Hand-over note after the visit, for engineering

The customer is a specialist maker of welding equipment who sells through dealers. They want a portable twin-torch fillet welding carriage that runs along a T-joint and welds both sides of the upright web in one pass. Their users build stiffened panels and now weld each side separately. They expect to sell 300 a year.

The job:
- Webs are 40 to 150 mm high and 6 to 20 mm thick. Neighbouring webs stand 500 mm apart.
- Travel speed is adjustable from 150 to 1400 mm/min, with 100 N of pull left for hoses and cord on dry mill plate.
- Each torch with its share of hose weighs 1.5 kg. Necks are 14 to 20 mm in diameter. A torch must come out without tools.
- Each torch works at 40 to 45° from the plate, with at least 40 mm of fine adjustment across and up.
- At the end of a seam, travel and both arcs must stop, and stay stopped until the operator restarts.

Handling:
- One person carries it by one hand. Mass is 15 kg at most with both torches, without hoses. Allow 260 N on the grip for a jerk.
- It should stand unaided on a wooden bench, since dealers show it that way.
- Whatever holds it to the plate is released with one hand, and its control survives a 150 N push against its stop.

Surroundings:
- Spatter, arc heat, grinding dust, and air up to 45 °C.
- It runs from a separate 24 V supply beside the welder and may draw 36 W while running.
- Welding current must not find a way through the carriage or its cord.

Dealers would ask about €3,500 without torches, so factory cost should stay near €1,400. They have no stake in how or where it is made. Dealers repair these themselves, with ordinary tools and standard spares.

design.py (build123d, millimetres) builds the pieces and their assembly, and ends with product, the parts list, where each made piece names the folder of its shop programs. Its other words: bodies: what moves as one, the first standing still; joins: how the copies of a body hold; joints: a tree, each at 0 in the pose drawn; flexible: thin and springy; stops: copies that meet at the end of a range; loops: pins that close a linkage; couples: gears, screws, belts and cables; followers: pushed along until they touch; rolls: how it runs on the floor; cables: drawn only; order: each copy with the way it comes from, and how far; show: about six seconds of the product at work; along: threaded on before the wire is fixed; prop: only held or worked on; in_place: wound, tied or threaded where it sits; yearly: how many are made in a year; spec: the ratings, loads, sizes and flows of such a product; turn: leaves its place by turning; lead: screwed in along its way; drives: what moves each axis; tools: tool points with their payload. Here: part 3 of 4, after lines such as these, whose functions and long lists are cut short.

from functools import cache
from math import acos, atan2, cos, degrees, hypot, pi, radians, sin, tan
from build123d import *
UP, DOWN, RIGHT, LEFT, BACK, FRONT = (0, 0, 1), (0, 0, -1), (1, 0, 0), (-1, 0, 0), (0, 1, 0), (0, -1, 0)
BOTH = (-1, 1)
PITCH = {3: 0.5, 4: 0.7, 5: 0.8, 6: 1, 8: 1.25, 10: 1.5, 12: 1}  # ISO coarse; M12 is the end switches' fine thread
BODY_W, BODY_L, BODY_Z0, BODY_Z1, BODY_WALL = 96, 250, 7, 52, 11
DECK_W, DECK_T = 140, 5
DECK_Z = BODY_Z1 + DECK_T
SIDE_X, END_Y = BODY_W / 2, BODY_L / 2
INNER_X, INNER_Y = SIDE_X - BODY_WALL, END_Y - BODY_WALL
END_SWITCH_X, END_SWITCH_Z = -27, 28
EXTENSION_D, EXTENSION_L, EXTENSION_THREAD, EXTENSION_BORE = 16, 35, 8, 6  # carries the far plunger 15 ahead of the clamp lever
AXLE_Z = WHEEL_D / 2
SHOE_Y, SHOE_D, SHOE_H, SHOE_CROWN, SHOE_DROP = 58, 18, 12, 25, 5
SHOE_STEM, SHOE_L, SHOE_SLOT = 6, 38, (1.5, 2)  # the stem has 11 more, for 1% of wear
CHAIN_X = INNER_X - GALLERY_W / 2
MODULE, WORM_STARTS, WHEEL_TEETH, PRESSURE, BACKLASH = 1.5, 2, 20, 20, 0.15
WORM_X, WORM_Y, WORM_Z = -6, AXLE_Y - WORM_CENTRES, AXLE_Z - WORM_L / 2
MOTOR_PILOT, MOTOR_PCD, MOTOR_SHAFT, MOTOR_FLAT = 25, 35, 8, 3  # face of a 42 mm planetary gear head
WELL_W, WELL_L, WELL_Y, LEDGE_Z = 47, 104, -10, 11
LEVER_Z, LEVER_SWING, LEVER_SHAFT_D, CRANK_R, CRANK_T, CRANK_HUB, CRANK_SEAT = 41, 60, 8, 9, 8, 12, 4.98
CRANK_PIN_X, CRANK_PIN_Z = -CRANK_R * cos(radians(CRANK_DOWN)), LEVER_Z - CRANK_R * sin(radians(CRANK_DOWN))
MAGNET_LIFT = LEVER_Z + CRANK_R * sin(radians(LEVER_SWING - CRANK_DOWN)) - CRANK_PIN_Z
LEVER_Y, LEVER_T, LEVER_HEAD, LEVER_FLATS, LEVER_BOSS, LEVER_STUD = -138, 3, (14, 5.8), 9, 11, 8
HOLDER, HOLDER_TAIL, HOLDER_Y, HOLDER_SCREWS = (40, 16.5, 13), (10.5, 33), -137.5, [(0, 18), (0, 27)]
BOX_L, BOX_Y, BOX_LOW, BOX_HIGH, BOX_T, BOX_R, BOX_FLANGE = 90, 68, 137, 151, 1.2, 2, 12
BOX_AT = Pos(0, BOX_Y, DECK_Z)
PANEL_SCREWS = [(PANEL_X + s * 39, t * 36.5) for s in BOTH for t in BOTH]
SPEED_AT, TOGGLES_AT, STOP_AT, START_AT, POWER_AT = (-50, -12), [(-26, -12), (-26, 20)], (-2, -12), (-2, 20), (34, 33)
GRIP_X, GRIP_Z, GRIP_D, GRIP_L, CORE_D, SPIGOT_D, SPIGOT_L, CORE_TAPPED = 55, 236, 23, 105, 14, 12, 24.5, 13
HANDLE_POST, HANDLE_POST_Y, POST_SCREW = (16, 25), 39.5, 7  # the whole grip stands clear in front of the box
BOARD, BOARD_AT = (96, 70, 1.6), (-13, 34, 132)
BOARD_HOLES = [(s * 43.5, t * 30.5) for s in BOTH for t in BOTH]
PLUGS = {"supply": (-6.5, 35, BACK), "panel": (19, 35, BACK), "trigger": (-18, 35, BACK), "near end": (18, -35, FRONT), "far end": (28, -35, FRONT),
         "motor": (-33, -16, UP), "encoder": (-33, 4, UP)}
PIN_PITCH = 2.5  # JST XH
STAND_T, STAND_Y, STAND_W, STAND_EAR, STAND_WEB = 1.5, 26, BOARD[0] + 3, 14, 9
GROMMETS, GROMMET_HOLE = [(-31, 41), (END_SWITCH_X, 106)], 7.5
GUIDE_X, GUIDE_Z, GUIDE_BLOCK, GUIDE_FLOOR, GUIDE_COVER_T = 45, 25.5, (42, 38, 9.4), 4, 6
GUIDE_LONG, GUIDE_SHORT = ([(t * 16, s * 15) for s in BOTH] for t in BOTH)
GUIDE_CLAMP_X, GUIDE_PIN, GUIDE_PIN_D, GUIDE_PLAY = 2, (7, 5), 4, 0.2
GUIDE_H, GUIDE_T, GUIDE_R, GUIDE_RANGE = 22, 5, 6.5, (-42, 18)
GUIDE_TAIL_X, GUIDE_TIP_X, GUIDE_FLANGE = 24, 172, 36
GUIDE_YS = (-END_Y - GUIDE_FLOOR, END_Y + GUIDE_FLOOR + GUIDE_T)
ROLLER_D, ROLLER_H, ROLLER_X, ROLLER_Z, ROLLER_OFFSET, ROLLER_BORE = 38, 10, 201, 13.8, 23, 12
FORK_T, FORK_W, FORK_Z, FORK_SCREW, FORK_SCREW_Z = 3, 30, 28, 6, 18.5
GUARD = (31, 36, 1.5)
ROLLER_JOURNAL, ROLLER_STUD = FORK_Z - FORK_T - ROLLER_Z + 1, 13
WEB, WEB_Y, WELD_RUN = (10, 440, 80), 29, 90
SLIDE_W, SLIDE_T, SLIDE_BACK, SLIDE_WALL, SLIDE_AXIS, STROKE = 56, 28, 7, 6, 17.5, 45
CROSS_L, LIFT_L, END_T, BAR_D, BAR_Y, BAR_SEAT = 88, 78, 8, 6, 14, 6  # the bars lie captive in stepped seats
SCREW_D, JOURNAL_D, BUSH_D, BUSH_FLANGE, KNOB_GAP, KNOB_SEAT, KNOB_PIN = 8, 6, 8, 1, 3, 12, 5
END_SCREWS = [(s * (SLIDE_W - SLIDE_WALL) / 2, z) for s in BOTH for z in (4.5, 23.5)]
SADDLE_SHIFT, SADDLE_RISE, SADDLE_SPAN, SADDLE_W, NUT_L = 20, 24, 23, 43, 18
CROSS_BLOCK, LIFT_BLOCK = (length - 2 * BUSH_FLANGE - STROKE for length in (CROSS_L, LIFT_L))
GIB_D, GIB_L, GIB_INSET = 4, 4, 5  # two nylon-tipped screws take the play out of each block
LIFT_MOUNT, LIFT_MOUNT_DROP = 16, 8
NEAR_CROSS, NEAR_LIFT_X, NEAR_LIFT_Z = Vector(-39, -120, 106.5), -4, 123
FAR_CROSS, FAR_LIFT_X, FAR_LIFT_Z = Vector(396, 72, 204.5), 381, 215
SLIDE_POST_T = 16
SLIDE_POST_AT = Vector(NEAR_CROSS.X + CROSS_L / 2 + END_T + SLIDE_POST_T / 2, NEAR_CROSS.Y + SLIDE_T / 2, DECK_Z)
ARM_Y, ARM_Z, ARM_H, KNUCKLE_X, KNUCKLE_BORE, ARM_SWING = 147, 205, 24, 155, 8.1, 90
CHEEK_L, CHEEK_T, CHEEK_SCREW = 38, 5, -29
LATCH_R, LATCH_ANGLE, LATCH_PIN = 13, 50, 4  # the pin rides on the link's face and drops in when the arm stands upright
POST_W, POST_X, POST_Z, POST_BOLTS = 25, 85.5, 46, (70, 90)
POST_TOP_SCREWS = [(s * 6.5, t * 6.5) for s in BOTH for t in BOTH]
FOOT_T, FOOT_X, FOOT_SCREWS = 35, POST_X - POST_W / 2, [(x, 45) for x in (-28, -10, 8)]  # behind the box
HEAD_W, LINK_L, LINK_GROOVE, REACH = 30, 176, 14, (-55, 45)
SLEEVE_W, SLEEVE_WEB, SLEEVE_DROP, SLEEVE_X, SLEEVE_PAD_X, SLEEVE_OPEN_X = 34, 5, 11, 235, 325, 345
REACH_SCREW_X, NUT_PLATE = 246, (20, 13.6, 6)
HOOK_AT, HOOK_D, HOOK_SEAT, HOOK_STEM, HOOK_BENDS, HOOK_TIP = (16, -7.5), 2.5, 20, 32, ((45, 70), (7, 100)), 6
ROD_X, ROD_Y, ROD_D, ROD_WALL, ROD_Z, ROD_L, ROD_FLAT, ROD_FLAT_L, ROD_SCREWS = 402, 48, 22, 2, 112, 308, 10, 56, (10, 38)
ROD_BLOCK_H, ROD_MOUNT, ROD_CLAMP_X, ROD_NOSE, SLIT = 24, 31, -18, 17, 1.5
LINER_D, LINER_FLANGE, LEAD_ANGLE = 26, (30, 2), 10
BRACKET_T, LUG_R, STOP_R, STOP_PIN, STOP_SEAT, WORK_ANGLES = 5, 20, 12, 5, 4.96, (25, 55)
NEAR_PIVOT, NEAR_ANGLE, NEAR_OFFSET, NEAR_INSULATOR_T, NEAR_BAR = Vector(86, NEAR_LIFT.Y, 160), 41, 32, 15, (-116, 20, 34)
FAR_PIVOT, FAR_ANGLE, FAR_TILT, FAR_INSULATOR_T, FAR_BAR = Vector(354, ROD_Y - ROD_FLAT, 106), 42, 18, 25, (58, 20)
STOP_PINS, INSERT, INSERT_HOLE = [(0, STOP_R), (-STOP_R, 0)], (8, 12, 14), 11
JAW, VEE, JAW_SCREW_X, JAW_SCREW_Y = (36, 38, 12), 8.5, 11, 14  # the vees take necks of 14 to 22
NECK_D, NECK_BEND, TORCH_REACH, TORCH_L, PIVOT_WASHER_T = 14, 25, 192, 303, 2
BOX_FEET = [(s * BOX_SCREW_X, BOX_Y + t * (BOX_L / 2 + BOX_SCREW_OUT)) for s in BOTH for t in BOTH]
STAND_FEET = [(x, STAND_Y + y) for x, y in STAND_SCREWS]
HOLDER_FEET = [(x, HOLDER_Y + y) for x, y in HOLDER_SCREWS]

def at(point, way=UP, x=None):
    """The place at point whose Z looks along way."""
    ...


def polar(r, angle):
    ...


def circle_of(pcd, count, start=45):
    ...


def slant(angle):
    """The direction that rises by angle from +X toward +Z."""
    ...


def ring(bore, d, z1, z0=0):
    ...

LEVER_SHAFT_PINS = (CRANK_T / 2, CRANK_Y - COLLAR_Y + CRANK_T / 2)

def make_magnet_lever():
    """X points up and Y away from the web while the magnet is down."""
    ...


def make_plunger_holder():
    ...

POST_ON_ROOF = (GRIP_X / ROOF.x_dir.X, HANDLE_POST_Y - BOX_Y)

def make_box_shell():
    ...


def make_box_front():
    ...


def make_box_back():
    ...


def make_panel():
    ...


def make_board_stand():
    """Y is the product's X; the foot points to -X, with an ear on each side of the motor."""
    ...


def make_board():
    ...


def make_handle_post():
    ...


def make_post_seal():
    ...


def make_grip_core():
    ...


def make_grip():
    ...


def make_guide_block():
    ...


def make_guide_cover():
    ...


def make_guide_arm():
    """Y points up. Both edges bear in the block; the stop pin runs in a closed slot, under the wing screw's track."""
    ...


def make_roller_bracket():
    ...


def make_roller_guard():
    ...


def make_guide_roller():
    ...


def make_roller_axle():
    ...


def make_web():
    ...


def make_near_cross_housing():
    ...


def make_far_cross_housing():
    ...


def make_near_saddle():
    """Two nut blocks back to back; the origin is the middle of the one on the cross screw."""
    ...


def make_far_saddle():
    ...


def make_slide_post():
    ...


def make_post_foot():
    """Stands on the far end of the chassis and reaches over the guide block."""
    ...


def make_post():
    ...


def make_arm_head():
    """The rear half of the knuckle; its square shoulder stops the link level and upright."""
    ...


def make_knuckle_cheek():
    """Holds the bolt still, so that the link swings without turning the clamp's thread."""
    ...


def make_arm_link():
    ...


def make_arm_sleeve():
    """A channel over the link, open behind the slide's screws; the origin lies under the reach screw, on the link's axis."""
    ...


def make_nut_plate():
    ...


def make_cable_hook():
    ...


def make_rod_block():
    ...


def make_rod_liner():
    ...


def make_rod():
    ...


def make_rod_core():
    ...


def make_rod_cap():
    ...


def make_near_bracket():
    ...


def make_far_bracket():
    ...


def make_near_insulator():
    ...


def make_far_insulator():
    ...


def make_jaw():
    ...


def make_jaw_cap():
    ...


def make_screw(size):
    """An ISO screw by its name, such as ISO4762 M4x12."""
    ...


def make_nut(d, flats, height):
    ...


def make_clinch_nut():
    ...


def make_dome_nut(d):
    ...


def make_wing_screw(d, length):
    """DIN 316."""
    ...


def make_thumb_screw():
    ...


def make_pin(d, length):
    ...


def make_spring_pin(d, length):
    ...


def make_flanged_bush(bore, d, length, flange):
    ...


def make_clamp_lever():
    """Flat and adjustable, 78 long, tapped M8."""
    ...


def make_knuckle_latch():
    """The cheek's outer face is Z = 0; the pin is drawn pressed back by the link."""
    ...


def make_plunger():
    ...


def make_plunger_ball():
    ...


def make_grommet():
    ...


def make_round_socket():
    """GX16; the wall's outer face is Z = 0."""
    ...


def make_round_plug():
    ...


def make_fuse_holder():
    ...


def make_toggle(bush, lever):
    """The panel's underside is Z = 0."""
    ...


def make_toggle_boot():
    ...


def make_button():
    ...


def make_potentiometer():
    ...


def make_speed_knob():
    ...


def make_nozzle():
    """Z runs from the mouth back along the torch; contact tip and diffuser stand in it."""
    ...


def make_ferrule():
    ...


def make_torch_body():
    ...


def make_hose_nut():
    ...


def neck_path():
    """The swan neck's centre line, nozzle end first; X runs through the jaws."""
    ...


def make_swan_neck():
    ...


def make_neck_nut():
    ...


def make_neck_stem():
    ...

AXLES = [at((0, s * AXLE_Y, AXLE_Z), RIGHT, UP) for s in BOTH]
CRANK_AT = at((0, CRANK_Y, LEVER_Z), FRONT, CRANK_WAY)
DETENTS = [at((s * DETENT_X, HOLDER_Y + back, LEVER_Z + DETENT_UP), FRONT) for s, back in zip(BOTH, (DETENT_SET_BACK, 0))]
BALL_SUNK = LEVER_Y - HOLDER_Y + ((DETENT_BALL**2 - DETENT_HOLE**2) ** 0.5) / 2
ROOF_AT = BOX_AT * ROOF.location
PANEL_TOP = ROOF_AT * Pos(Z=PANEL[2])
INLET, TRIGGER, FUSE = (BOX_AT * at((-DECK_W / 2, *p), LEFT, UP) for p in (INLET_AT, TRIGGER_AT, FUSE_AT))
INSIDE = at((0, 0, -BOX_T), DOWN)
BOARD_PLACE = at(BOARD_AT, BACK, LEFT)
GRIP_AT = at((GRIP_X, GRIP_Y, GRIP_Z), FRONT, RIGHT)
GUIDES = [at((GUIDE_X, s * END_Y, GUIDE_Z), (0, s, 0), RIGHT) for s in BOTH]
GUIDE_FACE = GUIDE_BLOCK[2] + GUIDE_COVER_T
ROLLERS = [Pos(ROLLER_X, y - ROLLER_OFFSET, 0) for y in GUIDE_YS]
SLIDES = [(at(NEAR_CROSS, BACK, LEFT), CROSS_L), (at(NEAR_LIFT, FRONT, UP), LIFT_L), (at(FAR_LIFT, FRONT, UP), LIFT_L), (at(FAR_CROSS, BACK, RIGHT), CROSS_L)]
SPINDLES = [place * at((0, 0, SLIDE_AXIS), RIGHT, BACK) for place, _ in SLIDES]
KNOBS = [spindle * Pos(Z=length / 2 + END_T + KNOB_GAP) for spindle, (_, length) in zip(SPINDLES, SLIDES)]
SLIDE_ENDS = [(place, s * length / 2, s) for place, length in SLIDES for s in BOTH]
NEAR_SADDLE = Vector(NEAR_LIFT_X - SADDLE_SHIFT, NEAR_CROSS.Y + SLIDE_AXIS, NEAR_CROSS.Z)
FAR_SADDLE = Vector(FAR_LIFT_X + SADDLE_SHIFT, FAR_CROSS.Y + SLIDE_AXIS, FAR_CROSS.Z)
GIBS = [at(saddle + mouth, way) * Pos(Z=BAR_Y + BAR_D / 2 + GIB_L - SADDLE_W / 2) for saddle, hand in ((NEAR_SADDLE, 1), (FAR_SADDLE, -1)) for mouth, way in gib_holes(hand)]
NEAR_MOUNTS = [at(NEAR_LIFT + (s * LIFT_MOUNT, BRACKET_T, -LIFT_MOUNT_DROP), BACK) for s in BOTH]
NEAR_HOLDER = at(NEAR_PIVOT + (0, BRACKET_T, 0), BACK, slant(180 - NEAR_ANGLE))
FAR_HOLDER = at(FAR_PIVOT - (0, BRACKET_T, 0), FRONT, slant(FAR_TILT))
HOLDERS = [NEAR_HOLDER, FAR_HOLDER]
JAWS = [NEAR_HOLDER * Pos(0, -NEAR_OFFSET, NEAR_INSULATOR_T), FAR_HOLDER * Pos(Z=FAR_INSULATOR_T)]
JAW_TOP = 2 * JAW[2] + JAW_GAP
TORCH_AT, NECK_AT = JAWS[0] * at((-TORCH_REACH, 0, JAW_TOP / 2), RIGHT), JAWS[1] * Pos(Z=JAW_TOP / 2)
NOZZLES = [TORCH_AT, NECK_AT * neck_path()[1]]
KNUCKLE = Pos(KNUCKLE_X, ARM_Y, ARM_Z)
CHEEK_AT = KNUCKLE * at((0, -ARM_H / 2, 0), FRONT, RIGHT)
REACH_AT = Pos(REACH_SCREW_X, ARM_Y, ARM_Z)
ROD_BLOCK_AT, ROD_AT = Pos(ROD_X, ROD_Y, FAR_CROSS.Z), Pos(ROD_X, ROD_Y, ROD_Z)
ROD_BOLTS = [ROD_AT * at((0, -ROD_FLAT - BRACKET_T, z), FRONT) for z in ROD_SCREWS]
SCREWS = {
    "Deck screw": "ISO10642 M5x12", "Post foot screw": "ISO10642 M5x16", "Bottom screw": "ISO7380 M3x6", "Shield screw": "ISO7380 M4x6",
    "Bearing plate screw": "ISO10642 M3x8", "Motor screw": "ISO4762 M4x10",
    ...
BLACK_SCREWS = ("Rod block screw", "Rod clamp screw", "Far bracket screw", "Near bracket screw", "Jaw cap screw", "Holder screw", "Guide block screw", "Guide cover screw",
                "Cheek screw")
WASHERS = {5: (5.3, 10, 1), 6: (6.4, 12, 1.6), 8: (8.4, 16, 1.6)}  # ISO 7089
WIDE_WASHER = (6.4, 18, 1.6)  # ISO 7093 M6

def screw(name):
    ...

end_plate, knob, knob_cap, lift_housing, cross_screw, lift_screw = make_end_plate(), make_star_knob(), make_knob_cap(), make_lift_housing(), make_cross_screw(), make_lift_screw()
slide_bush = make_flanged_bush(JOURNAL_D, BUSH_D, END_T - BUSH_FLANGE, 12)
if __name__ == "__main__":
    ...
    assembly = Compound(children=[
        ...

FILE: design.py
        *[CRANK_AT * at((0, 0, z), BACK) * make_spring_pin(2.5, CRANK_HUB) for z in LEVER_SHAFT_PINS],  # Lever shaft pin
        at((0, LEVER_Y, LEVER_Z), FRONT, UP) * make_magnet_lever(),  # Magnet lever-1
        at((0, LEVER_Y - LEVER_T, LEVER_Z), FRONT) * ring(*WIDE_WASHER),  # Lever washer-1
        at((0, LEVER_Y - LEVER_T - WIDE_WASHER[2], LEVER_Z), FRONT) * make_dome_nut(6),  # Lever nut-1
        Pos(0, HOLDER_Y, DECK_Z) * make_plunger_holder(),  # Plunger holder-1
        *[Pos(*p, DECK_Z + HOLDER[2] - 5.5) * screw("Holder screw") for p in HOLDER_FEET],  # Holder screw
        *[p * make_plunger() for p in DETENTS],  # Ball plunger
        *[p * Pos(Z=-BALL_SUNK) * make_plunger_ball() for p in DETENTS],  # Plunger ball
        BOX_AT * make_box_shell(),  # Box shell-1
        BOX_AT * at((0, -BOX_L / 2, 0), UP, BACK) * make_box_front(),  # Box front-1
        BOX_AT * at((0, BOX_L / 2, 0), UP, FRONT) * make_box_back(),  # Box back-1
        *[Pos(*p, DECK_Z + BOX_T) * screw("Box screw") for p in BOX_FEET],  # Box screw
        *[ROOF_AT * Pos(p) * INSIDE * make_clinch_nut() for p in PANEL_SCREWS],  # Clinch nut
        ROOF_AT * make_panel(),  # Panel-1
        *[PANEL_TOP * Pos(p) * screw("Panel screw") for p in PANEL_SCREWS],  # Panel screw
        ROOF_AT * Pos(SPEED_AT) * make_potentiometer(),  # Speed potentiometer-1
        PANEL_TOP * Pos(SPEED_AT) * make_nut(7, 10, 2),  # Potentiometer nut-1
        ROOF_AT * Pos(*SPEED_AT, 2) * make_speed_knob(),  # Speed knob-1
        ROOF_AT * Pos(TOGGLES_AT[0]) * make_toggle(12, 24),  # Direction toggle-1
        ROOF_AT * Pos(TOGGLES_AT[1]) * make_toggle(12, 24),  # Weld toggle-1
        *[PANEL_TOP * Pos(p) * make_toggle_boot() for p in TOGGLES_AT],  # Boot nut
        PANEL_TOP * Pos(STOP_AT) * make_button(),  # Stop button-1
        PANEL_TOP * Pos(START_AT) * make_button(),  # Start button-1
        *[p * make_nut(12, 14, 2.5) for p in (ROOF_AT * at(STOP_AT, DOWN), ROOF_AT * at(START_AT, DOWN), FUSE * INSIDE)],  # Panel nut
        ROOF_AT * Pos(*POWER_AT, -BOX_T) * make_toggle(6, 20),  # Power switch-1
        ROOF_AT * Pos(POWER_AT) * make_nut(6, 9, 2),  # Bush nut-1
        INLET * make_round_socket(),  # Supply socket-1
        TRIGGER * make_round_socket(),  # Trigger socket-1
        *[p * INSIDE * make_nut(16, 19, 3) for p in (INLET, TRIGGER)],  # Ring nut
        INLET * make_round_plug(),  # Supply plug-1
        FUSE * make_fuse_holder(),  # Fuse holder-1
        *[Pos(*p, BODY_Z1) * make_grommet() for p in GROMMETS],  # Grommet
        at((0, STAND_Y, DECK_Z), UP, FRONT) * make_board_stand(),  # Board stand-1
        *[Pos(*p, DECK_Z + STAND_T) * screw("Stand screw") for p in STAND_FEET],  # Stand screw
        *[BOARD_PLACE * Pos(*p, STAND_Y - BOARD_AT[1]) * ring(3, 4.2, BOARD_AT[1] - STAND_Y) for p in BOARD_HOLES],  # Standoff
        BOARD_PLACE * make_board(),  # Board-1
        *[BOARD_PLACE * Pos(*p, BOARD[2]) * screw("Board screw") for p in BOARD_HOLES],  # Board screw
        Pos(GRIP_X, HANDLE_POST_Y, DECK_Z) * make_handle_post(),  # Handle post-1
        ROOF_AT * Pos(POST_ON_ROOF) * make_post_seal(),  # Post seal-1
        GRIP_AT * make_grip_core(),  # Grip core-1
        at((GRIP_X + HANDLE_POST[0] / 2, HANDLE_POST_Y, GRIP_Z), RIGHT) * screw("Spigot screw"),  # Spigot screw-1
        GRIP_AT * make_grip(),  # Grip-1
        GRIP_AT * Pos(Z=GRIP_L) * ring(*WASHERS[8]),  # Grip washer-1
        GRIP_AT * Pos(Z=GRIP_L + WASHERS[8][2]) * screw("Grip screw"),  # Grip screw-1
        *[p * make_guide_block() for p in GUIDES],  # Guide block
        *[p * Pos(Z=GUIDE_BLOCK[2]) * make_guide_cover() for p in GUIDES],  # Guide cover
        *[p * Pos(*q, GUIDE_FACE) * screw("Guide block screw") for p in GUIDES for q in GUIDE_LONG],  # Guide block screw
        *[p * Pos(*q, GUIDE_FACE) * screw("Guide cover screw") for p in GUIDES for q in GUIDE_SHORT],  # Guide cover screw
        *[p * Pos(GUIDE_PIN[0], s * GUIDE_PIN[1], GUIDE_FLOOR) * make_spring_pin(GUIDE_PIN_D, 2 * GUIDE_FLOOR) for p, s in zip(GUIDES, BOTH)],  # Guide stop pin
        *[p * Pos(GUIDE_CLAMP_X, 0, GUIDE_FLOOR + GUIDE_T + 12) * Rot(Z=-20) * make_wing_screw(6, 12) for p in GUIDES],  # Guide wing screw
        *[at((GUIDE_TIP_X, y, GUIDE_Z), FRONT, RIGHT) * make_guide_arm() for y in GUIDE_YS],  # Guide arm
        *[p * Pos(GUIDE_TIP_X - ROLLER_X, 0, FORK_Z) * make_roller_bracket() for p in ROLLERS],  # Roller bracket
        *[p * at((GUIDE_TIP_X + FORK_T - ROLLER_X, s * FORK_SCREW, FORK_SCREW_Z), RIGHT) * screw("Roller bracket screw") for p in ROLLERS for s in BOTH],  # Roller bracket screw
        *[p * Pos(Z=FORK_Z) * make_roller_guard() for p in ROLLERS],  # Roller guard
        *[p * Pos(Z=FORK_Z + GUARD[2]) * make_dome_nut(8) for p in ROLLERS],  # Roller nut
        *[p * Pos(Z=ROLLER_Z - 1) * make_roller_axle() for p in ROLLERS],  # Roller axle
        *[p * Pos(Z=ROLLER_Z - 1) * ring(10.2, 18, 1) for p in ROLLERS],  # Thrust washer
        *[p * Pos(Z=ROLLER_Z) * make_guide_roller() for p in ROLLERS],  # Guide roller
        *[p * at((0, 0, ROLLER_Z + ROLLER_H), DOWN) * make_flanged_bush(10, ROLLER_BORE, ROLLER_H - BUSH_FLANGE, 18) for p in ROLLERS],  # Roller bush
        Pos(SLIDE_POST_AT) * make_slide_post(),  # Slide post-1
        *[SLIDES[0][0] * at((-CROSS_L / 2 - END_T - SLIDE_POST_T, *q), LEFT) * screw("Slide post screw") for q in END_SCREWS],  # Slide post screw
        SLIDES[0][0] * make_near_cross_housing(),  # Near cross housing-1
        *[p * lift_housing for p, _ in SLIDES[1:3]],  # Lift housing
        SLIDES[3][0] * make_far_cross_housing(),  # Far cross housing-1
        *[p * at((x + s * END_T, 0, 0), (-s, 0, 0), (0, -s, 0)) * end_plate for p, x, s in SLIDE_ENDS],  # End plate
        *[p * at((x, 0, SLIDE_AXIS), (s, 0, 0)) * slide_bush for p, x, s in SLIDE_ENDS],  # Slide bush
        *[p * at((x + s * END_T, *q), (s, 0, 0)) * screw("End plate screw") for p, x, s in SLIDE_ENDS[1:] for q in END_SCREWS],  # End plate screw
        *[p * Pos(s * BAR_Y, 0, -CROSS_L / 2 - BAR_SEAT) * make_pin(BAR_D, CROSS_L + 2 * BAR_SEAT) for p in SPINDLES[::3] for s in BOTH],  # Cross bar
        *[p * Pos(s * BAR_Y, 0, -LIFT_L / 2 - BAR_SEAT) * make_pin(BAR_D, LIFT_L + 2 * BAR_SEAT) for p in SPINDLES[1:3] for s in BOTH],  # Lift bar
        *[p * cross_screw for p in SPINDLES[::3]],  # Cross screw
        *[p * lift_screw for p in SPINDLES[1:3]],  # Lift screw
        *[p * knob for p in KNOBS],  # Star knob
        *[p * knob_cap for p in KNOBS[:2]],  # Near knob cap
        *[p * knob_cap for p in KNOBS[2:]],  # Far knob cap
        *[p * at((0, 0, KNOB_PIN), RIGHT) * make_spring_pin(2, 14) for p in KNOBS],  # Knob pin
        Pos(NEAR_SADDLE) * make_near_saddle(),  # Near saddle-1
        Pos(FAR_SADDLE) * make_far_saddle(),  # Far saddle-1
        *[p * make_screw(f"ISO4026 M{GIB_D}x{GIB_L}") for p in GIBS],  # Gib screw
        at(NEAR_HOLDER.position, FRONT, RIGHT) * make_near_bracket(),  # Near bracket-1
        *[p * ring(*WASHERS[5]) for p in NEAR_MOUNTS + ROD_BOLTS],  # Bracket washer
        *[p * Pos(Z=WASHERS[5][2]) * screw("Near bracket screw") for p in NEAR_MOUNTS],  # Near bracket screw
        NEAR_HOLDER * make_near_insulator(),  # Near insulator-1
        FAR_HOLDER * make_far_insulator(),  # Far insulator-1
        *[p * Pos(*q, 0.5 - BRACKET_T) * make_pin(STOP_PIN, 18) for p, q in zip(HOLDERS, STOP_PINS)],  # Angle stop pin
        *[p * Pos(Z=0.5) * ring(*INSERT) for p in HOLDERS],  # Pivot insert
        *[p * at((0, 0, -BRACKET_T), DOWN) * ring(8.4, 26, PIVOT_WASHER_T) for p in HOLDERS],  # Pivot washer
        *[p * Rot(Z=90 - NEAR_ANGLE) * at((0, 0, -BRACKET_T - PIVOT_WASHER_T), DOWN, RIGHT) * make_wing_screw(8, 20) for p in HOLDERS],  # Pivot wing screw
        *[p * make_jaw() for p in JAWS],  # Jaw
        *[p * Pos(s * JAW_SCREW_X, s * JAW_SCREW_Y, JAW[2] - 5) * screw("Jaw screw") for p in JAWS for s in BOTH],  # Jaw screw
        *[p * at((0, 0, JAW_TOP), DOWN, RIGHT) * make_jaw_cap() for p in JAWS],  # Jaw cap
        *[p * Pos(0, JAW_SCREW_Y, JAW_TOP) * screw("Jaw cap screw") for p in JAWS],  # Jaw cap screw
        *[p * Pos(0, -JAW_SCREW_Y, JAW_TOP) * make_thumb_screw() for p in JAWS],  # Thumb screw
        TORCH_AT * make_torch_body(),  # Torch body-1
        TORCH_AT * make_ferrule(),  # Torch ferrule-1
        TORCH_AT * make_nozzle(),  # Torch nozzle-1
        TORCH_AT * make_hose_nut(),  # Hose nut-1
        NECK_AT * make_swan_neck(),  # Swan neck-1
        NOZZLES[1] * make_ferrule(),  # Neck ferrule-1
        NOZZLES[1] * make_nozzle(),  # Neck nozzle-1
        NECK_AT * neck_path()[2] * make_neck_nut(),  # Neck nut-1
        NECK_AT * neck_path()[2] * make_neck_stem(),  # Neck stem-1
        Pos(Y=END_Y) * make_post_foot(),  # Post foot-1
        *[at((x, END_Y + FOOT_T, z), BACK) * screw("Foot screw") for x, z in FOOT_SCREWS],  # Foot screw
        Pos(POST_X, ARM_Y, POST_Z) * make_post(),  # Post-1
        at((POST_X + POST_W / 2, ARM_Y, POST_BOLTS[0]), RIGHT) * screw("Post bolt"),  # Post bolt-1
        at((POST_X + POST_W / 2 - 6.5, ARM_Y, POST_BOLTS[1]), RIGHT) * screw("Post screw"),  # Post screw-1
        KNUCKLE * make_arm_head(),  # Arm head-1
        *[Pos(POST_X + x, ARM_Y + y, ARM_Z + ARM_H / 2 - 5.5) * screw("Arm head screw") for x, y in POST_TOP_SCREWS],  # Arm head screw
        KNUCKLE * make_arm_link(),  # Arm link-1
        CHEEK_AT * make_knuckle_cheek(),  # Knuckle cheek-1
        CHEEK_AT * Pos(CHEEK_SCREW, 0, CHEEK_T) * screw("Cheek screw"),  # Cheek screw-1
        CHEEK_AT * Pos(Z=CHEEK_T) * make_screw("ISO4762 M8x45"),  # Knuckle bolt-1
        CHEEK_AT * Pos(*polar(LATCH_R, LATCH_ANGLE), CHEEK_T) * make_knuckle_latch(),  # Knuckle latch-1
        KNUCKLE * at((0, HEAD_W / 2, 0), BACK) * ring(*WASHERS[8]),  # Knuckle washer-1
        KNUCKLE * at((0, HEAD_W / 2 + WASHERS[8][2], 0), BACK, slant(93)) * make_clamp_lever(),  # Clamp lever-1
        KNUCKLE * at((*HOOK_AT, HOOK_SEAT - ARM_H / 2), FRONT, RIGHT) * make_cable_hook(),  # Cable hook-1
        REACH_AT * make_arm_sleeve(),  # Arm sleeve-1
        REACH_AT * Pos(Z=-NUT_PLATE[2]) * make_nut_plate(),  # Nut plate-1
        REACH_AT * Pos(Z=ARM_H / 2 + SLEEVE_WEB) * ring(*WASHERS[6]),  # Reach washer-1
        REACH_AT * Pos(Z=ARM_H / 2 + SLEEVE_WEB + WASHERS[6][2]) * Rot(Z=45) * make_wing_screw(6, 25),  # Reach wing screw-1
        *[at((FAR_LIFT_X + s * LIFT_MOUNT, ARM_Y - ARM_H / 2 - 0.1, FAR_LIFT_Z - LIFT_MOUNT_DROP), BACK) * screw("Sleeve screw") for s in BOTH],  # Sleeve screw
        ROD_BLOCK_AT * make_rod_block(),  # Rod block-1
        *[at((ROD_X + s * ROD_MOUNT, FAR_CROSS.Y - 6, FAR_CROSS.Z), FRONT) * screw("Rod block screw") for s in BOTH],  # Rod block screw
        ROD_BLOCK_AT * at((ROD_CLAMP_X, -ROD_NOSE, 0), FRONT) * screw("Rod clamp screw"),  # Rod clamp screw-1
        ROD_BLOCK_AT * Pos(Z=-ROD_BLOCK_H / 2) * make_rod_liner(),  # Rod liner-1
        ROD_AT * make_rod(),  # Rod-1
        ROD_AT * Pos(Z=ROD_L) * make_rod_cap(),  # Rod cap-1
        ROD_AT * make_rod_core(),  # Rod core-1
        at(FAR_PIVOT, FRONT, RIGHT) * make_far_bracket(),  # Far bracket-1

        *[p * Pos(Z=WASHERS[5][2]) * screw("Far bracket screw") for p in ROD_BOLTS],  # Far bracket screw
        Pos(ROLLER_X + ROLLER_D / 2, WEB_Y, 0) * make_web(),  # Web-1
    ])


# The product

ALLOY, SHEET_ALLOY, MILD, SHEET_STEEL, C45, FREE_STEEL = "aluminium 6061-T6", "aluminium 5052-H32", "mild steel S235", "steel DC01", "steel C45", "free-cutting steel 11SMnPb30"
BLUE, PHENOLIC = "#12569c paint", "#c98a62 plastic"
MADE = {
    (ALLOY, "aluminium"): ["Chassis", "Motor adapter", "Magnet bracket", "Shaft hanger", "Plunger holder", "Guide block", "Slide post", "Near cross housing",
                           "Far cross housing", "Lift housing", "End plate", "Jaw", "Jaw cap", "Post", "Arm head", "Arm link", "Arm sleeve", "Rod block",
                           "Rod", "Rod cap", "Rod core", "Handle post"],
    (ALLOY, "black anodised aluminium"): ["Near saddle", "Far saddle", "Far bracket"],
    (SHEET_ALLOY, "aluminium"): ["Rating plate", "Board stand"],
    (SHEET_ALLOY, "white paint"): ["Panel"],
    (MILD, "zinc steel"): ["Deck", "Bearing plate", "Pole plate", "Guide cover", "Nut plate", "Post foot"],
    ("structural steel S355", "zinc steel"): ["Guide arm", "Magnet lever", "Crank", "Knuckle cheek"],
    (MILD, "blackened steel"): ["Near bracket", "Roller bracket"],
    (SHEET_STEEL, BLUE): ["Box shell", "Box front", "Box back"],
    (C45, "steel"): ["Axle", "Worm shaft", "Sprocket"],
    (FREE_STEEL, "zinc steel"): ["Wheel hub", "Wheel spacer", "Lever shaft", "Shaft collar", "Grip core", "Roller axle", "Switch extension"],
    (FREE_STEEL, "blackened steel"): ["Cross screw", "Lift screw"],
    ("stainless steel 304", "stainless steel"): ["Bottom cover"],
    ("stainless spring steel 301", "stainless steel"): ["Cable hook"],
    ("brass C260", "brass"): ["Heat shield", "Roller guard"],
    ("phosphor bronze", "bronze"): ["Guide roller", "Chain shoe"],
    ("phenolic laminate", PHENOLIC): ["Far insulator", "Rod liner"],
    ("phenolic laminate", "#33261f plastic"): ["Near insulator"],
    ("acetal (POM)", "#2b2f31 plastic"): ["Grip"],
    ("rubber EPDM", "black rubber"): ["Tyre", "Post seal"],
    ("FR4", "green"): ["Board"],
}
MOTOR = "DC gear motor 24 V 20 W 5000 rpm, 42 mm planetary head 49:1, with Hall encoder"
WORM_SET = "matched worm gear set, module 1.5, 2 starts, 20 teeth: case-hardened and ground worm, throated wheel of bronze CuSn12"
THRUST = "double-row angular contact ball bearing 3801-2RS, 12 x 21 x 7"
TORCH, NECK = "straight MIG machine torch, 350 class", "MIG swan neck, 350 class"
END_SWITCH, PLUNGER = "plunger limit switch M12x1, normally closed, 24 V 3 A", "slotted spring ball plunger M8x16, ball 5, heavy spring 36 to 60 N, with locking patch"


def c(name, *numbers):
    """The names of a piece's copies."""
    return [f"{name}-{n}" for n in numbers or (1,)]


def run(name, last, first=1):
    return c(name, *range(first, last + 1))


def each(number, *names):
    return [f"{name}-{number}" for name in names]


def thread(male, d, pitch, z0, z1, where=(0, 0)):
    return {"male": male, "d": d, "pitch": pitch, "from": [*where, z0], "to": [*where, z1]}


def bought(name, finish, material, grams, *threads):
    return {"bought": name, "finish": finish, "material": material, "grams": grams} | ({"threads": list(threads)} if threads else {})


def put(copies, way=None, travel=30):
    return {"put": [copies] if isinstance(copies, str) else copies} | ({"from": list(way), "travel": travel} if way is not None else {})


def group(name, *steps):
    return {"group": name, "steps": list(steps)}


def joint(name, kind, on, place, axis, limits=None, **more):
    return {"name": name, "type": kind, "on": on, "moves": name, "at": list(place), "axis": list(axis)} | ({"range": limits} if limits else {}) | more


def stop(name, value, first, second):
    return {"joint": name, "at": value, "between": [first, second]}


def bars_of(k):
    return [c("Cross bar", 1, 2), c("Lift bar", 1, 2), c("Lift bar", 3, 4), c("Cross bar", 3, 4)][k]


def plate_screws(end):
    return run("End plate screw", 4 * end - 4, 4 * end - 7) if end > 1 else []


HOUSINGS = ["Near cross housing-1", "Lift housing-1", "Lift housing-2", "Far cross housing-1"]
LEAD_SCREWS = ["Cross screw-1", "Lift screw-1", "Lift screw-2", "Cross screw-2"]
SADDLES = ["Near saddle-1", "Near saddle-1", "Far saddle-1", "Far saddle-1"]
KNOB_CAPS = run("Near knob cap", 2) + run("Far knob cap", 2)
SLIDE_NAMES = ["near cross", "near lift", "far lift", "far cross"]
SLIDE_CARRIERS, SCREW_CARRIERS = ["frame", "near cross", "reach", "far lift"], ["frame", "near lift", "reach", "far cross"]
SLIDE_WAYS, KNOB_WAYS = [RIGHT, UP, UP, RIGHT], [LEFT, UP, UP, RIGHT]
SLIDE_MIDDLES = [NEAR_CROSS.X - NEAR_SADDLE.X, NEAR_SADDLE.Z + SADDLE_RISE - NEAR_LIFT_Z, FAR_LIFT_Z - FAR_SADDLE.Z - SADDLE_RISE, FAR_SADDLE.X - FAR_CROSS.X]
SLIDE_RANGES = [[middle + s * STROKE / 2 for s in BOTH] for middle in SLIDE_MIDDLES]
SLIDE_FEEDS = [s * PITCH[SCREW_D] / 360 for s in (-1, 1, -1, 1)]
SLIDE_STOPS = [(2, 1), (4, 3), (5, 6), (8, 7)]
SLIDE_AFTER = [{}, {"near angle": WORK_ANGLES[0] - NEAR_ANGLE}, {"swing": 30}, {"swing": 30}]
NEAR_ANGLES, FAR_ANGLES = ([a - drawn for a in WORK_ANGLES] for drawn in (NEAR_ANGLE, FAR_ANGLE))
ROD_RANGE = [FAR_CROSS.Z + ROD_BLOCK_H / 2 + LINER_FLANGE[1] - ROD_Z - ROD_L, FAR_CROSS.Z - ROD_BLOCK_H / 2 - FAR_PIVOT.Z - FAR_BAR[0]]


def slide_frame(k):
    ends = (2 * k + 1, 2 * k + 2)
    return [HOUSINGS[k], *c("End plate", *ends), *c("Slide bush", *ends), *bars_of(k), *plate_screws(ends[0]), *plate_screws(ends[1])]


def slide_steps(k):
    """Builds slide k round its saddle."""
    way, ends = Vector(KNOB_WAYS[k]), (2 * k + 1, 2 * k + 2)
    gibs, side = [((1, 2), DOWN), ((3, 4), LEFT), ((7, 8), RIGHT), ((5, 6), DOWN)][k]
    steps = [put([LEAD_SCREWS[k], *bars_of(k)], way, 130), put(c("Gib screw", *gibs), side), put(HOUSINGS[k], FRONT if k in (0, 3) else BACK)]
    for end, s in zip(ends, BOTH):
        steps += [group(f"end {end}", put(f"End plate-{end}"), put(f"Slide bush-{end}", -s * way, 12)), put(f"@end {end}", s * way)]
        steps += [put(plate_screws(end), s * way)] * (end > 1)
    return steps + [put(f"Star knob-{k + 1}", way), put(f"Knob pin-{k + 1}", way.cross(Vector(BACK))), put(KNOB_CAPS[k], way)]


def axle_body(k):
    ends = (2 * k - 1, 2 * k)
    return [*each(k, "Axle", "Sprocket", "Sprocket pin"),
            *(copy for n in ends for copy in each(n, "Axle bearing inner ring", "Wheel spacer", "Wheel key", "Wheel hub", "Tyre", "Wheel lock washer", "Wheel nut"))]


def wheel_steps(n):
    way = (LEFT, RIGHT)[(n - 1) % 2]
    return [put(each(n, "Axle bearing inner ring", "Axle bearing outer ring"), way, 40), put(f"Bearing plate-{n}", way), put(c("Bearing plate screw", 2 * n - 1, 2 * n), way),
            put(f"Wheel spacer-{n}", way), put(f"Wheel key-{n}", UP), group(f"wheel {n}", put(f"Wheel hub-{n}"), put(f"Tyre-{n}", way)), put(f"@wheel {n}", way),
            put(f"Wheel lock washer-{n}", way), put(f"Wheel nut-{n}", way)]


def guide_steps(n):
    way, pair = (FRONT, BACK)[n - 1], (2 * n - 1, 2 * n)
    return [put(f"Guide block-{n}", way), put(f"Guide stop pin-{n}", way),
            group(f"roller {n}", put(f"Guide roller-{n}"), put(f"Roller bush-{n}", UP)),
            group(f"guide {n}", put(f"Guide arm-{n}"), put(f"Roller bracket-{n}", RIGHT), put(c("Roller bracket screw", *pair), RIGHT, 45), put(f"@roller {n}", DOWN),
                  put(f"Thrust washer-{n}", DOWN), put(f"Roller axle-{n}", DOWN, 40), put(f"Roller guard-{n}", UP), put(f"Roller nut-{n}", UP)),
            put(f"@guide {n}", way, 60), put(f"Guide cover-{n}", way), put(c("Guide block screw", *pair) + c("Guide cover screw", *pair), way), put(f"Guide wing screw-{n}", way)]


def holder_steps(n, insulator, torch, way):
    return [put(insulator), put(each(n, "Angle stop pin", "Pivot insert"), -Vector(way)), put(f"Jaw-{n}", way), put(c("Jaw screw", 2 * n - 1, 2 * n), way), put(torch, way),
            put(f"Jaw cap-{n}", way), put(each(n, "Jaw cap screw", "Thumb screw"), way)]


def saddle_threads(hand):
    cross, lift = CROSS_BLOCK / 2, LIFT_BLOCK / 2
    nut = thread(False, SCREW_D, PITCH[SCREW_D], SADDLE_RISE - lift, SADDLE_RISE - lift + NUT_L, (hand * SADDLE_SHIFT, SADDLE_SPAN))
    return [nut, nut | {"from": [hand * cross, 0, 0], "to": [hand * (cross - NUT_L), 0, 0]}]


CUT_THREADS = {
    "Near saddle": saddle_threads(1), "Far saddle": saddle_threads(-1),
    **{name: [thread(True, SCREW_D, PITCH[SCREW_D], 1.5 - length / 2, length / 2 - 1.5)] for name, length in (("Cross screw", CROSS_L), ("Lift screw", LIFT_L))},
    "Chassis": [thread(False, 12, PITCH[12], 0, 0) | {"from": [END_SWITCH_X, END_Y, END_SWITCH_Z], "to": [END_SWITCH_X, INNER_Y, END_SWITCH_Z]}],
    "Switch extension": [thread(True, 12, PITCH[12], -EXTENSION_THREAD, -2)],
    "Deck": [thread(False, SHOE_STEM, PITCH[SHOE_STEM], 0, DECK_T, (CHAIN_X, SHOE_Y))],
    "Chain shoe": [thread(True, SHOE_STEM, PITCH[SHOE_STEM], SHOE_H + 2, SHOE_L)],
    "Roller axle": [thread(True, 8, PITCH[8], ROLLER_JOURNAL + 2, ROLLER_JOURNAL + ROLLER_STUD)],
}
NEAR_TORCH, FAR_TORCH = each(1, "Torch body", "Torch ferrule", "Torch nozzle", "Hose nut"), each(1, "Swan neck", "Neck ferrule", "Neck nozzle", "Neck nut", "Neck stem")


def end_of(place, x, y, z, way):
    """A cable's point and direction, given in a piece's coordinates."""
    point = (place * Pos(x, y, z)).position
    return point, (place * Pos(x, y, z) * Pos(way)).position - point


def plug(name, pin=0):
    """The crimp inside one of the board's sockets, so many pins from its middle."""
    x, y, way = PLUGS[name]
    return end_of(BOARD_PLACE, x - pin * PIN_PITCH, y - 5 * way[1], BOARD[2] + 3, way)


def cable(d, colour, *points, on="frame"):
    return {"d": d, "finish": f"{colour} rubber", "through": [[on, list(point), list(Vector(way).normalized())] for point, way in points]}


def twin(*points, apart=(0.8, 0, 0)):
    """Two cores side by side, which part for the pins and terminals at their ends."""
    spread = [1.5, *[1] * (len(points) - 2), 1.5]
    return [cable(1.5, colour, *((Vector(point) + s * k * Vector(apart), way) for k, (point, way) in zip(spread, points))) for s, colour in zip(BOTH, ("grey", "white"))]


def panel_loom():
    """A ribbon from the board's plug, through a loop beside the motor that lets the panel lift 150, to each control's terminals."""
    controls = [(ROOF_AT * Pos(*SPEED_AT, -10), 3), (ROOF_AT * Pos(*TOGGLES_AT[0], -13), 5), (ROOF_AT * Pos(*TOGGLES_AT[1], -13), 3),
                (PANEL_TOP * Pos(*STOP_AT, -17), 2), (PANEL_TOP * Pos(*START_AT, -17), 2)]
    terminals = [end_of(place, 2.5 * (k - (count - 1) / 2), 0, 0, UP) for place, count in controls for k in range(count)]
    cores = []
    for pin, terminal in enumerate(terminals, -(len(terminals) // 2)):
        start, x, end = plug("panel", pin), -38 + 1.5 * pin, terminal[0]
        loop = [(((start[0].X + x) / 2, 46, 177), (x - start[0].X, 16, 0)), ((x, 54, 166), DOWN), ((x, 54, 115), DOWN), ((x, 63, 106), BACK), ((x, 72, 115), UP)]
        over = [((x, 72, 164), UP), (((x + end.X) / 2, (72 + end.Y) / 2, 175), (end.X - x, end.Y - 72, 0))] if end.X > WORM_X else [((x, 72, 145), UP)]
        cores.append(cable(1.4, "grey", start, *loop, *over, terminal))
    return cores


product = {
    "name": "Twin-torch fillet welding carriage",
    "yearly": 300,
    "pieces": {
        **{name: {"folder": name.lower().replace(" ", "_"), "material": material, "finish": finish} | ({"threads": CUT_THREADS[name]} if name in CUT_THREADS else {})
           for (material, finish), names in MADE.items() for name in names},
        **{name: {"bought": size, "finish": "blackened steel" if name in BLACK_SCREWS else "zinc steel"} for name, size in SCREWS.items()},
        **{f"Worm bearing {side} ring": {"bought": "BEARING 698"} for side in ("inner", "outer")},
        **{f"Axle bearing {side} ring": bought("sealed deep groove ball bearing 6000-2RS, 10 x 26 x 8", "steel", "steel", grams) for side, grams in (("inner", 6), ("outer", 13))},
        **{name: {"bought": size} for name, size in {
            "Wheel nut": "ISO4035 M10", "Lever nut": "DIN1587 M6", "Shoe nut": "ISO4032 M6", "Clinch nut": "CLINCH M3",
            "Standoff": "STANDOFF M3x8", "Grip washer": "ISO7089 M8", "Knuckle washer": "ISO7089 M8", "Reach washer": "ISO7089 M6", "Bracket washer": "ISO7089 M5"}.items()},
        **{name: {"bought": f"spring pin ISO 8752 {size}", "finish": "blackened steel", "material": "steel"} for name, size in {
            "Sprocket pin": "3x22", "Worm wheel pin": "3x22", "Worm pin": "3x16", "Lever shaft pin": "2.5x12", "Guide stop pin": "4x8", "Knob pin": "2x14"}.items()},
        "Web": bought("flat bar 80 x 10, the workpiece", "aluminium", "aluminium", 950) | {"prop": True},
        "Crank pin": bought("hardened dowel pin ISO 8734 5m6 x 16", "steel", "steel", 2.4),
        "Angle stop pin": bought("hardened dowel pin ISO 8734 5m6 x 18", "steel", "steel", 2.7),
        "Lever washer": bought("washer ISO 7093 M6", "zinc steel", "steel", 2.8),
        "Worm": bought(WORM_SET, "steel", "steel", 46),
        "Worm wheel": bought(WORM_SET, "bronze", "bronze", 80),
        "Thrust bearing inner ring": bought(THRUST, "steel", "steel", 3),
        "Thrust bearing outer ring": bought(THRUST, "steel", "steel", 5),
        "Snap ring": bought("snap ring for bores SB 21", "blackened steel", "spring steel", 0.8) | {"flexible": True},
        "Axle snap ring": bought("snap ring for bores SB 26", "blackened steel", "spring steel", 1) | {"flexible": True},
        "Gib screw": bought("set screw M4x4 with nylon tip and locking patch", "blackened steel", "steel", 0.25, thread(True, GIB_D, PITCH[GIB_D], 0, -GIB_L)),
        "Pivot insert": bought("self-tapping threaded insert M8, 12 x 14", "zinc steel", "steel", 6, thread(True, INSERT[1], -1.5, 0, INSERT[2]), thread(False, 8, 1.25, 0, INSERT[2])),
        "Roller nut": {"bought": "DIN1587 M8", "finish": "brass"},
        "Cross bar": bought("hardened and ground guide rod 6 x 100", "steel", "steel", 22),
        "Lift bar": bought("hardened and ground guide rod 6 x 90", "steel", "steel", 20),
        "Wheel key": bought("parallel key DIN 6885 A 3x3x8", "steel", "steel", 0.5),
        "Wheel lock washer": bought("lock washer DIN 127 B10", "zinc steel", "steel", 2.5),
        "Chain": bought("bush chain size 15, pitch 4.7625, 96 links, closed by a connecting link", "blackened steel", "steel", 36),
        "Gearmotor": bought(MOTOR, "steel", "steel", 540, *(thread(False, 4, 0.7, 0, 9, p) for p in circle_of(MOTOR_PCD, 4))),
        "Gearmotor shaft": bought(MOTOR, "steel", "steel", 12),
        "Magnet": bought("NdFeB block magnet 40 x 40 x 10, N42SH", "nickel", "steel", 105),
        "Ball plunger": bought(PLUNGER, "blackened steel", "steel", 4, thread(True, 8, 1.25, 0, -16)),
        "Plunger ball": bought(PLUNGER, "steel", "steel", 0.5),
        "End switch": bought(END_SWITCH, "brass", "brass", 35, thread(True, 12, 1, 0, -6)),
        "End switch plunger": bought(END_SWITCH, "brass", "brass", 14),
        "Speed potentiometer": bought("potentiometer 10k linear, 6 mm shaft", "steel", "steel", 8, thread(True, 7, 0.75, 0, 6)),
        "Potentiometer nut": bought("thin nut M7x0.75", "nickel", "brass", 0.8, thread(False, 7, 0.75, 0, 2)),
        "Speed knob": bought("pointer knob 21 mm, push-on", "black plastic", "ABS", 4),
        "Direction toggle": bought("toggle switch M12, two poles, on-on, 24 V 3 A", "black plastic", "PA6", 14, thread(True, 12, 0.75, 0, 7)),
        "Weld toggle": bought("toggle switch M12, on-off-on, 24 V 3 A", "black plastic", "PA6", 14, thread(True, 12, 0.75, 0, 7)),
        "Boot nut": bought("sealing boot with nut M12x0.75", "black rubber", "brass", 3, thread(False, 12, 0.75, 0, 6)),  # rubber moulded on a brass nut
        "Stop button": bought("push button M12, normally closed, 24 V 3 A", "#3a1c1c plastic", "PA6", 8, thread(True, 12, 0.75, 0, -11)),
        "Start button": bought("push button M12, normally open, 24 V 3 A", "#2a44b8 plastic", "PA6", 8, thread(True, 12, 0.75, 0, -11)),
        "Panel nut": bought("thin nut M12x0.75", "nickel", "brass", 1.2, thread(False, 12, 0.75, 0, 2.5)),
        "Power switch": bought("toggle switch M6, 24 V 3 A", "#1b2a44 plastic", "PA6", 7, thread(True, 6, 0.75, 0, 7)),
        "Bush nut": bought("thin nut M6x0.75", "nickel", "brass", 0.7, thread(False, 6, 0.75, 0, 2)),
        "Supply socket": bought("panel socket GX16-2 with pins, 24 V 7 A", "nickel", "zinc", 10, thread(True, 16, 1, 0, -8), thread(True, 16, 1, 1.5, 7)),
        "Trigger socket": bought("panel socket GX16-4, 24 V 5 A", "nickel", "zinc", 10, thread(True, 16, 1, 0, -8)),
        "Ring nut": bought("thin nut M16x1", "nickel", "brass", 3, thread(False, 16, 1, 0, 3)),
        "Supply plug": bought("cable plug GX16-2 with shrouded contacts and cord clamp, 24 V 7 A", "nickel", "zinc", 18, thread(False, 16, 1, 2, 7)),
        "Fuse holder": bought("panel fuse holder with fuse 5x20, 24 V 2 A slow", "black plastic", "bakelite", 9, thread(True, 12, 0.75, 0, -9)),
        "Grommet": bought("grommet for a 7.5 hole in 5 mm plate", "black rubber", "rubber", 0.5),
        "Guide wing screw": bought("wing screw DIN 316 M6x12", "zinc steel", "steel", 12, thread(True, 6, 1, 0, -12)),
        "Reach wing screw": bought("wing screw DIN 316 M6x25", "zinc steel", "steel", 14, thread(True, 6, 1, 0, -25)),
        "Pivot wing screw": bought("brass wing screw M8x20", "brass", "brass", 24, thread(True, 8, 1.25, 0, -20)),
        "Pivot washer": bought("copper washer 8.4 x 26 x 2", "copper", "copper", 7),
        "Thumb screw": bought("knurled thumb screw M5x35", "black plastic", "steel", 7, thread(True, 5, 0.8, 0, -35)),
        "Thrust washer": bought("dry thrust washer 10 x 18 x 1", "bronze", "bronze", 1.4),
        "Roller bush": bought("flanged dry bush 10 x 12 x 10", "bronze", "bronze", 4),
        "Slide bush": bought("flanged dry bush 6 x 8 x 8", "bronze", "bronze", 2),
        "Star knob": bought("star knob 36, bore 6, with cap", "black plastic", "PA6", 15),
        "Near knob cap": bought("star knob 36, bore 6, with cap", "#c8463c plastic", "PA6", 0.5),
        "Far knob cap": bought("star knob 36, bore 6, with cap", "black plastic", "PA6", 0.5),
        "Knuckle bolt": bought("socket cap screw M8x45, threaded to the head", "blackened steel", "steel", 21, thread(True, 8, 1.25, 0, -45)),
        "Knuckle latch": bought("spring-loaded indexing plunger M8 for 5 mm plate, pin 4", "blackened steel", "steel", 20, thread(True, 8, 1.25, 0, 0.3 - CHEEK_T)),
        "Clamp lever": bought("flat adjustable clamp lever 78, tapped M8", "black plastic", "zinc", 60, thread(False, 8, 1.25, 0, 14)),
        "Torch body": bought(TORCH, "#2c2b2d plastic", "brass", 300),
        "Torch ferrule": bought(TORCH, "brass", "brass", 15),
        "Torch nozzle": bought(TORCH, "nickel", "copper", 60),
        "Hose nut": bought(TORCH, "bronze", "brass", 35),
        "Swan neck": bought(NECK, "#2c2b2d plastic", "brass", 80),
        "Neck ferrule": bought(NECK, "brass", "brass", 15),
        "Neck nozzle": bought(NECK, "nickel", "copper", 60),
        "Neck nut": bought(NECK, "nickel", "brass", 15),
        "Neck stem": bought(NECK, "copper", "copper", 24),
    },
    "bodies": {
        "frame": ["Chassis-1"],
        "travel": [*axle_body(2), "Worm wheel-1", "Worm wheel pin-1"],
        "near axle": axle_body(1),
        "worm": each(1, "Worm", "Worm shaft", "Worm pin", "Gearmotor shaft", "Motor set screw", "Worm bearing inner ring", "Thrust bearing inner ring"),
        "magnet lever": [*each(1, "Lever shaft", "Crank", "Crank pin", "Shaft collar", "Magnet lever", "Lever washer", "Lever nut"), *run("Lever shaft pin", 2)],
        "magnet": ["Magnet bracket-1", "Pole plate-1", *run("Pole screw", 2), *run("Magnet", 2)],
        **{f"detent {n}": c("Plunger ball", n) for n in (1, 2)},
        **{f"{end} guide": [*each(n, "Guide arm", "Roller bracket", "Roller guard", "Roller nut", "Roller axle", "Thrust washer"), *c("Roller bracket screw", 2 * n - 1, 2 * n)]
           for n, end in ((1, "near"), (2, "far"))},
        **{f"{end} roller": each(n, "Guide roller", "Roller bush") for n, end in ((1, "near"), (2, "far"))},
        **{f"{name} knob": [LEAD_SCREWS[k], KNOB_CAPS[k], *each(k + 1, "Star knob", "Knob pin")] for k, name in enumerate(SLIDE_NAMES)},
        "near cross": ["Near saddle-1", *run("Gib screw", 4)],
        "near lift": [*slide_frame(1), "Near bracket-1", *run("Near bracket screw", 2), *run("Bracket washer", 2)],
        **{f"{end} angle": [f"{end.title()} insulator-1", *each(n, "Angle stop pin", "Pivot insert", "Pivot washer", "Pivot wing screw", "Jaw", "Jaw cap", "Jaw cap screw", "Thumb screw"),
                            *c("Jaw screw", 2 * n - 1, 2 * n), *torch] for n, end, torch in ((1, "near", NEAR_TORCH), (2, "far", FAR_TORCH))},
        "swing": each(1, "Arm link", "Cable hook"),
        "reach": [*each(1, "Arm sleeve", "Nut plate", "Reach washer", "Reach wing screw"), *run("Sleeve screw", 2), *slide_frame(2)],
        "far lift": ["Far saddle-1", *run("Gib screw", 8, 5)],
        "far cross": [*slide_frame(3), *each(1, "Rod block", "Rod clamp screw", "Rod liner"), *run("Rod block screw", 2)],
        "rod": [*each(1, "Rod", "Rod cap", "Rod core", "Far bracket"), *run("Far bracket screw", 2), *c("Bracket washer", 3, 4)],
        "web": ["Web-1"],
    },
    "joins": [
        *[[f"Tyre-{n}", f"Wheel hub-{n}", "overmould"] for n in range(1, 5)],
        *[[f"Axle bearing inner ring-{n}", f"Axle-{(n + 1) // 2}", "press"] for n in range(1, 5)],
        *[[f"Axle bearing outer ring-{n}", "Chassis-1", "press"] for n in range(1, 5)],
        *[[f"Axle snap ring-{n}", "Chassis-1", "snap"] for n in range(1, 5)],
        *[[f"{name} bearing inner ring-1", "Worm shaft-1", "press"] for name in ("Worm", "Thrust")],
        ["Worm bearing outer ring-1", "Chassis-1", "press"], ["Thrust bearing outer ring-1", "Motor adapter-1", "press"], ["Snap ring-1", "Motor adapter-1", "snap"],
        *[[f"Sprocket pin-{n}", f"Axle-{n}", "press"] for n in (1, 2)],
        ["Worm wheel pin-1", "Axle-2", "press"], ["Worm pin-1", "Worm shaft-1", "press"], ["Crank pin-1", "Crank-1", "press"],
        *[[f"Lever shaft pin-{n}", "Lever shaft-1", "press"] for n in (1, 2)],
        *[[f"Magnet-{n}", "Pole plate-1", "glue"] for n in (1, 2)],
        ["Box front-1", "Box shell-1", "weld"], ["Box back-1", "Box shell-1", "weld"],  # TIG corner seams, ground flush
        *[[f"Clinch nut-{n}", "Box shell-1", "press"] for n in range(1, 5)],
        *[[f"Standoff-{n}", "Board stand-1", "press"] for n in range(1, 5)],
        ["Speed knob-1", "Speed potentiometer-1", "press"], ["Rating plate-1", "Deck-1", "glue"], ["Post seal-1", "Box shell-1", "glue"],
        *[[f"Guide stop pin-{n}", f"Guide block-{n}", "press"] for n in (1, 2)],
        *[[f"Roller bush-{n}", f"Guide roller-{n}", "press"] for n in (1, 2)],
        *[[f"Slide bush-{n}", f"End plate-{n}", "press"] for n in range(1, 9)],
        *[[f"Knob pin-{k + 1}", LEAD_SCREWS[k], "press"] for k in range(4)],
        ["Angle stop pin-1", "Near insulator-1", "press"], ["Angle stop pin-2", "Far insulator-1", "press"],
        ["Torch body-1", "Jaw cap-1", "clamp"], ["Swan neck-1", "Jaw cap-2", "clamp"], ["Rod liner-1", "Rod block-1", "clamp"],
        ["Rod cap-1", "Rod-1", "glue"], ["Rod core-1", "Rod-1", "glue"], ["Cable hook-1", "Arm link-1", "glue"],
    ],
    "joints": [
        joint("travel", "hinge", "frame", AXLES[1].position, RIGHT),
        joint("near axle", "hinge", "frame", AXLES[0].position, RIGHT),
        joint("worm", "hinge", "frame", (WORM_X, WORM_Y, AXLE_Z), UP),
        joint("magnet lever", "hinge", "frame", CRANK_AT.position, BACK, [0, LEVER_SWING], holds_by=["Plunger ball-2", "Magnet lever-1"]),
        joint("magnet", "slide", "frame", (0, WELL_Y, LEDGE_Z), UP, [0, MAGNET_LIFT]),
        *[joint(f"detent {n}", "slide", "frame", DETENTS[n - 1].position, BACK, [0, 1]) for n in (1, 2)],
        *[j for n, end in ((1, "near"), (2, "far")) for j in (
            joint(f"{end} guide", "slide", "frame", (GUIDE_X, GUIDE_YS[n - 1], GUIDE_Z), RIGHT, GUIDE_RANGE, holds_by=each(n, "Guide wing screw", "Guide arm")),
            joint(f"{end} roller", "hinge", f"{end} guide", ROLLERS[n - 1].position + (0, 0, ROLLER_Z), UP))],
        joint("swing", "hinge", "frame", KNUCKLE.position, FRONT, [0, ARM_SWING], holds_by=["Arm link-1", "Arm head-1"]),
        joint("reach", "slide", "swing", REACH_AT.position, RIGHT, REACH, holds_by=["Nut plate-1", "Arm link-1"], after={"swing": 30}),
        *[j for k, name in enumerate(SLIDE_NAMES) for j in (
            joint(name, "slide", SLIDE_CARRIERS[k], SPINDLES[k].position, SLIDE_WAYS[k], SLIDE_RANGES[k], after=SLIDE_AFTER[k]),
            joint(f"{name} knob", "hinge", SCREW_CARRIERS[k], SPINDLES[k].position, SLIDE_WAYS[k], sorted(v / SLIDE_FEEDS[k] for v in SLIDE_RANGES[k]),
                  after=SLIDE_AFTER[k], holds_by=[LEAD_SCREWS[k], SADDLES[k]]))],
        joint("near angle", "hinge", "near lift", NEAR_PIVOT, BACK, NEAR_ANGLES, holds_by=["Near insulator-1", "Near bracket-1"], after={"near lift knob": 22 / SLIDE_FEEDS[1]}),
        joint("rod", "turn-slide", "far cross", ROD_BLOCK_AT.position, UP, {"slide": ROD_RANGE, "turn": [-LEAD_ANGLE, LEAD_ANGLE]}, holds_by=["Rod liner-1", "Rod-1"], after={"swing": 60}),
        joint("far angle", "hinge", "rod", FAR_PIVOT, FRONT, FAR_ANGLES, holds_by=["Far insulator-1", "Far bracket-1"], after={"swing": 30}),
        joint("web", "slide", "frame", (ROLLER_X + ROLLER_D / 2, WEB_Y, 0), FRONT, [0, WEB[1]], loose=True),
    ],
    "stops": [
        stop("magnet lever", 0, "Magnet bracket-1", "Chassis-1"), stop("magnet lever", LEVER_SWING, "Magnet bracket-1", "Deck-1"),
        *[stop(f"{end} guide", v, f"Guide arm-{n}", f"Guide stop pin-{n}") for n, end in ((1, "near"), (2, "far")) for v in GUIDE_RANGE],
        *[stop(name, v, SADDLES[k], f"Slide bush-{n}") for k, name in enumerate(SLIDE_NAMES) for v, n in zip(SLIDE_RANGES[k], SLIDE_STOPS[k])],
        *[stop("near angle", v, "Angle stop pin-1", "Near bracket-1") for v in NEAR_ANGLES],
        *[stop("far angle", v, "Angle stop pin-2", "Far bracket-1") for v in FAR_ANGLES],
        *[stop("swing", v, "Arm link-1", "Arm head-1") for v in (0, ARM_SWING)],
        *[stop("reach", v, "Reach wing screw-1", "Arm link-1") for v in REACH],
        stop("rod.slide", ROD_RANGE[0], "Rod cap-1", "Rod liner-1"), stop("rod.slide", ROD_RANGE[1], "Far bracket-1", "Rod block-1"),
    ],
    "loops": [{"between": ["magnet", "magnet lever"], "at": [CRANK_PIN_X, WELL_Y, CRANK_PIN_Z], "axis": BACK, "type": "slot", "along": RIGHT}],
    "couples": [
        {"follows": "worm", "drive": "travel", "ratio": WHEEL_TEETH / WORM_STARTS, "between": ["Worm-1", "Worm wheel-1"]},
        {"follows": "near axle", "drive": "travel", "between": ["Sprocket-1", "Sprocket-2"], "belt": "Chain-1"},
        *[{"follows": name, "drive": f"{name} knob", "ratio": SLIDE_FEEDS[k], "between": [SADDLES[k], LEAD_SCREWS[k]]} for k, name in enumerate(SLIDE_NAMES)],
    ],
    "followers": [{"joint": f"detent {n}", "between": [f"Plunger ball-{n}", "Magnet lever-1"], "toward": -1} for n in (1, 2)],
    "rolls": {"along": BACK, "wheels": [[name, f"Tyre-{n}"] for name, n in (("near axle", 1), ("near axle", 2), ("travel", 3), ("travel", 4))], "driven_by": "travel"},
    "drives": [{"joint": "travel", "by": ["Gearmotor-1", "Gearmotor shaft-1"], "rated": 6.5, "peak": 8, "speed": 61}],  # 0.038 N m x 490 x 35%
    "tools": [{"on": name, "at": list(place.position), "payload_kg": 1.5} for name, place in (("Jaw-1", JAWS[0]), ("Jaw-2", JAWS[1]))],
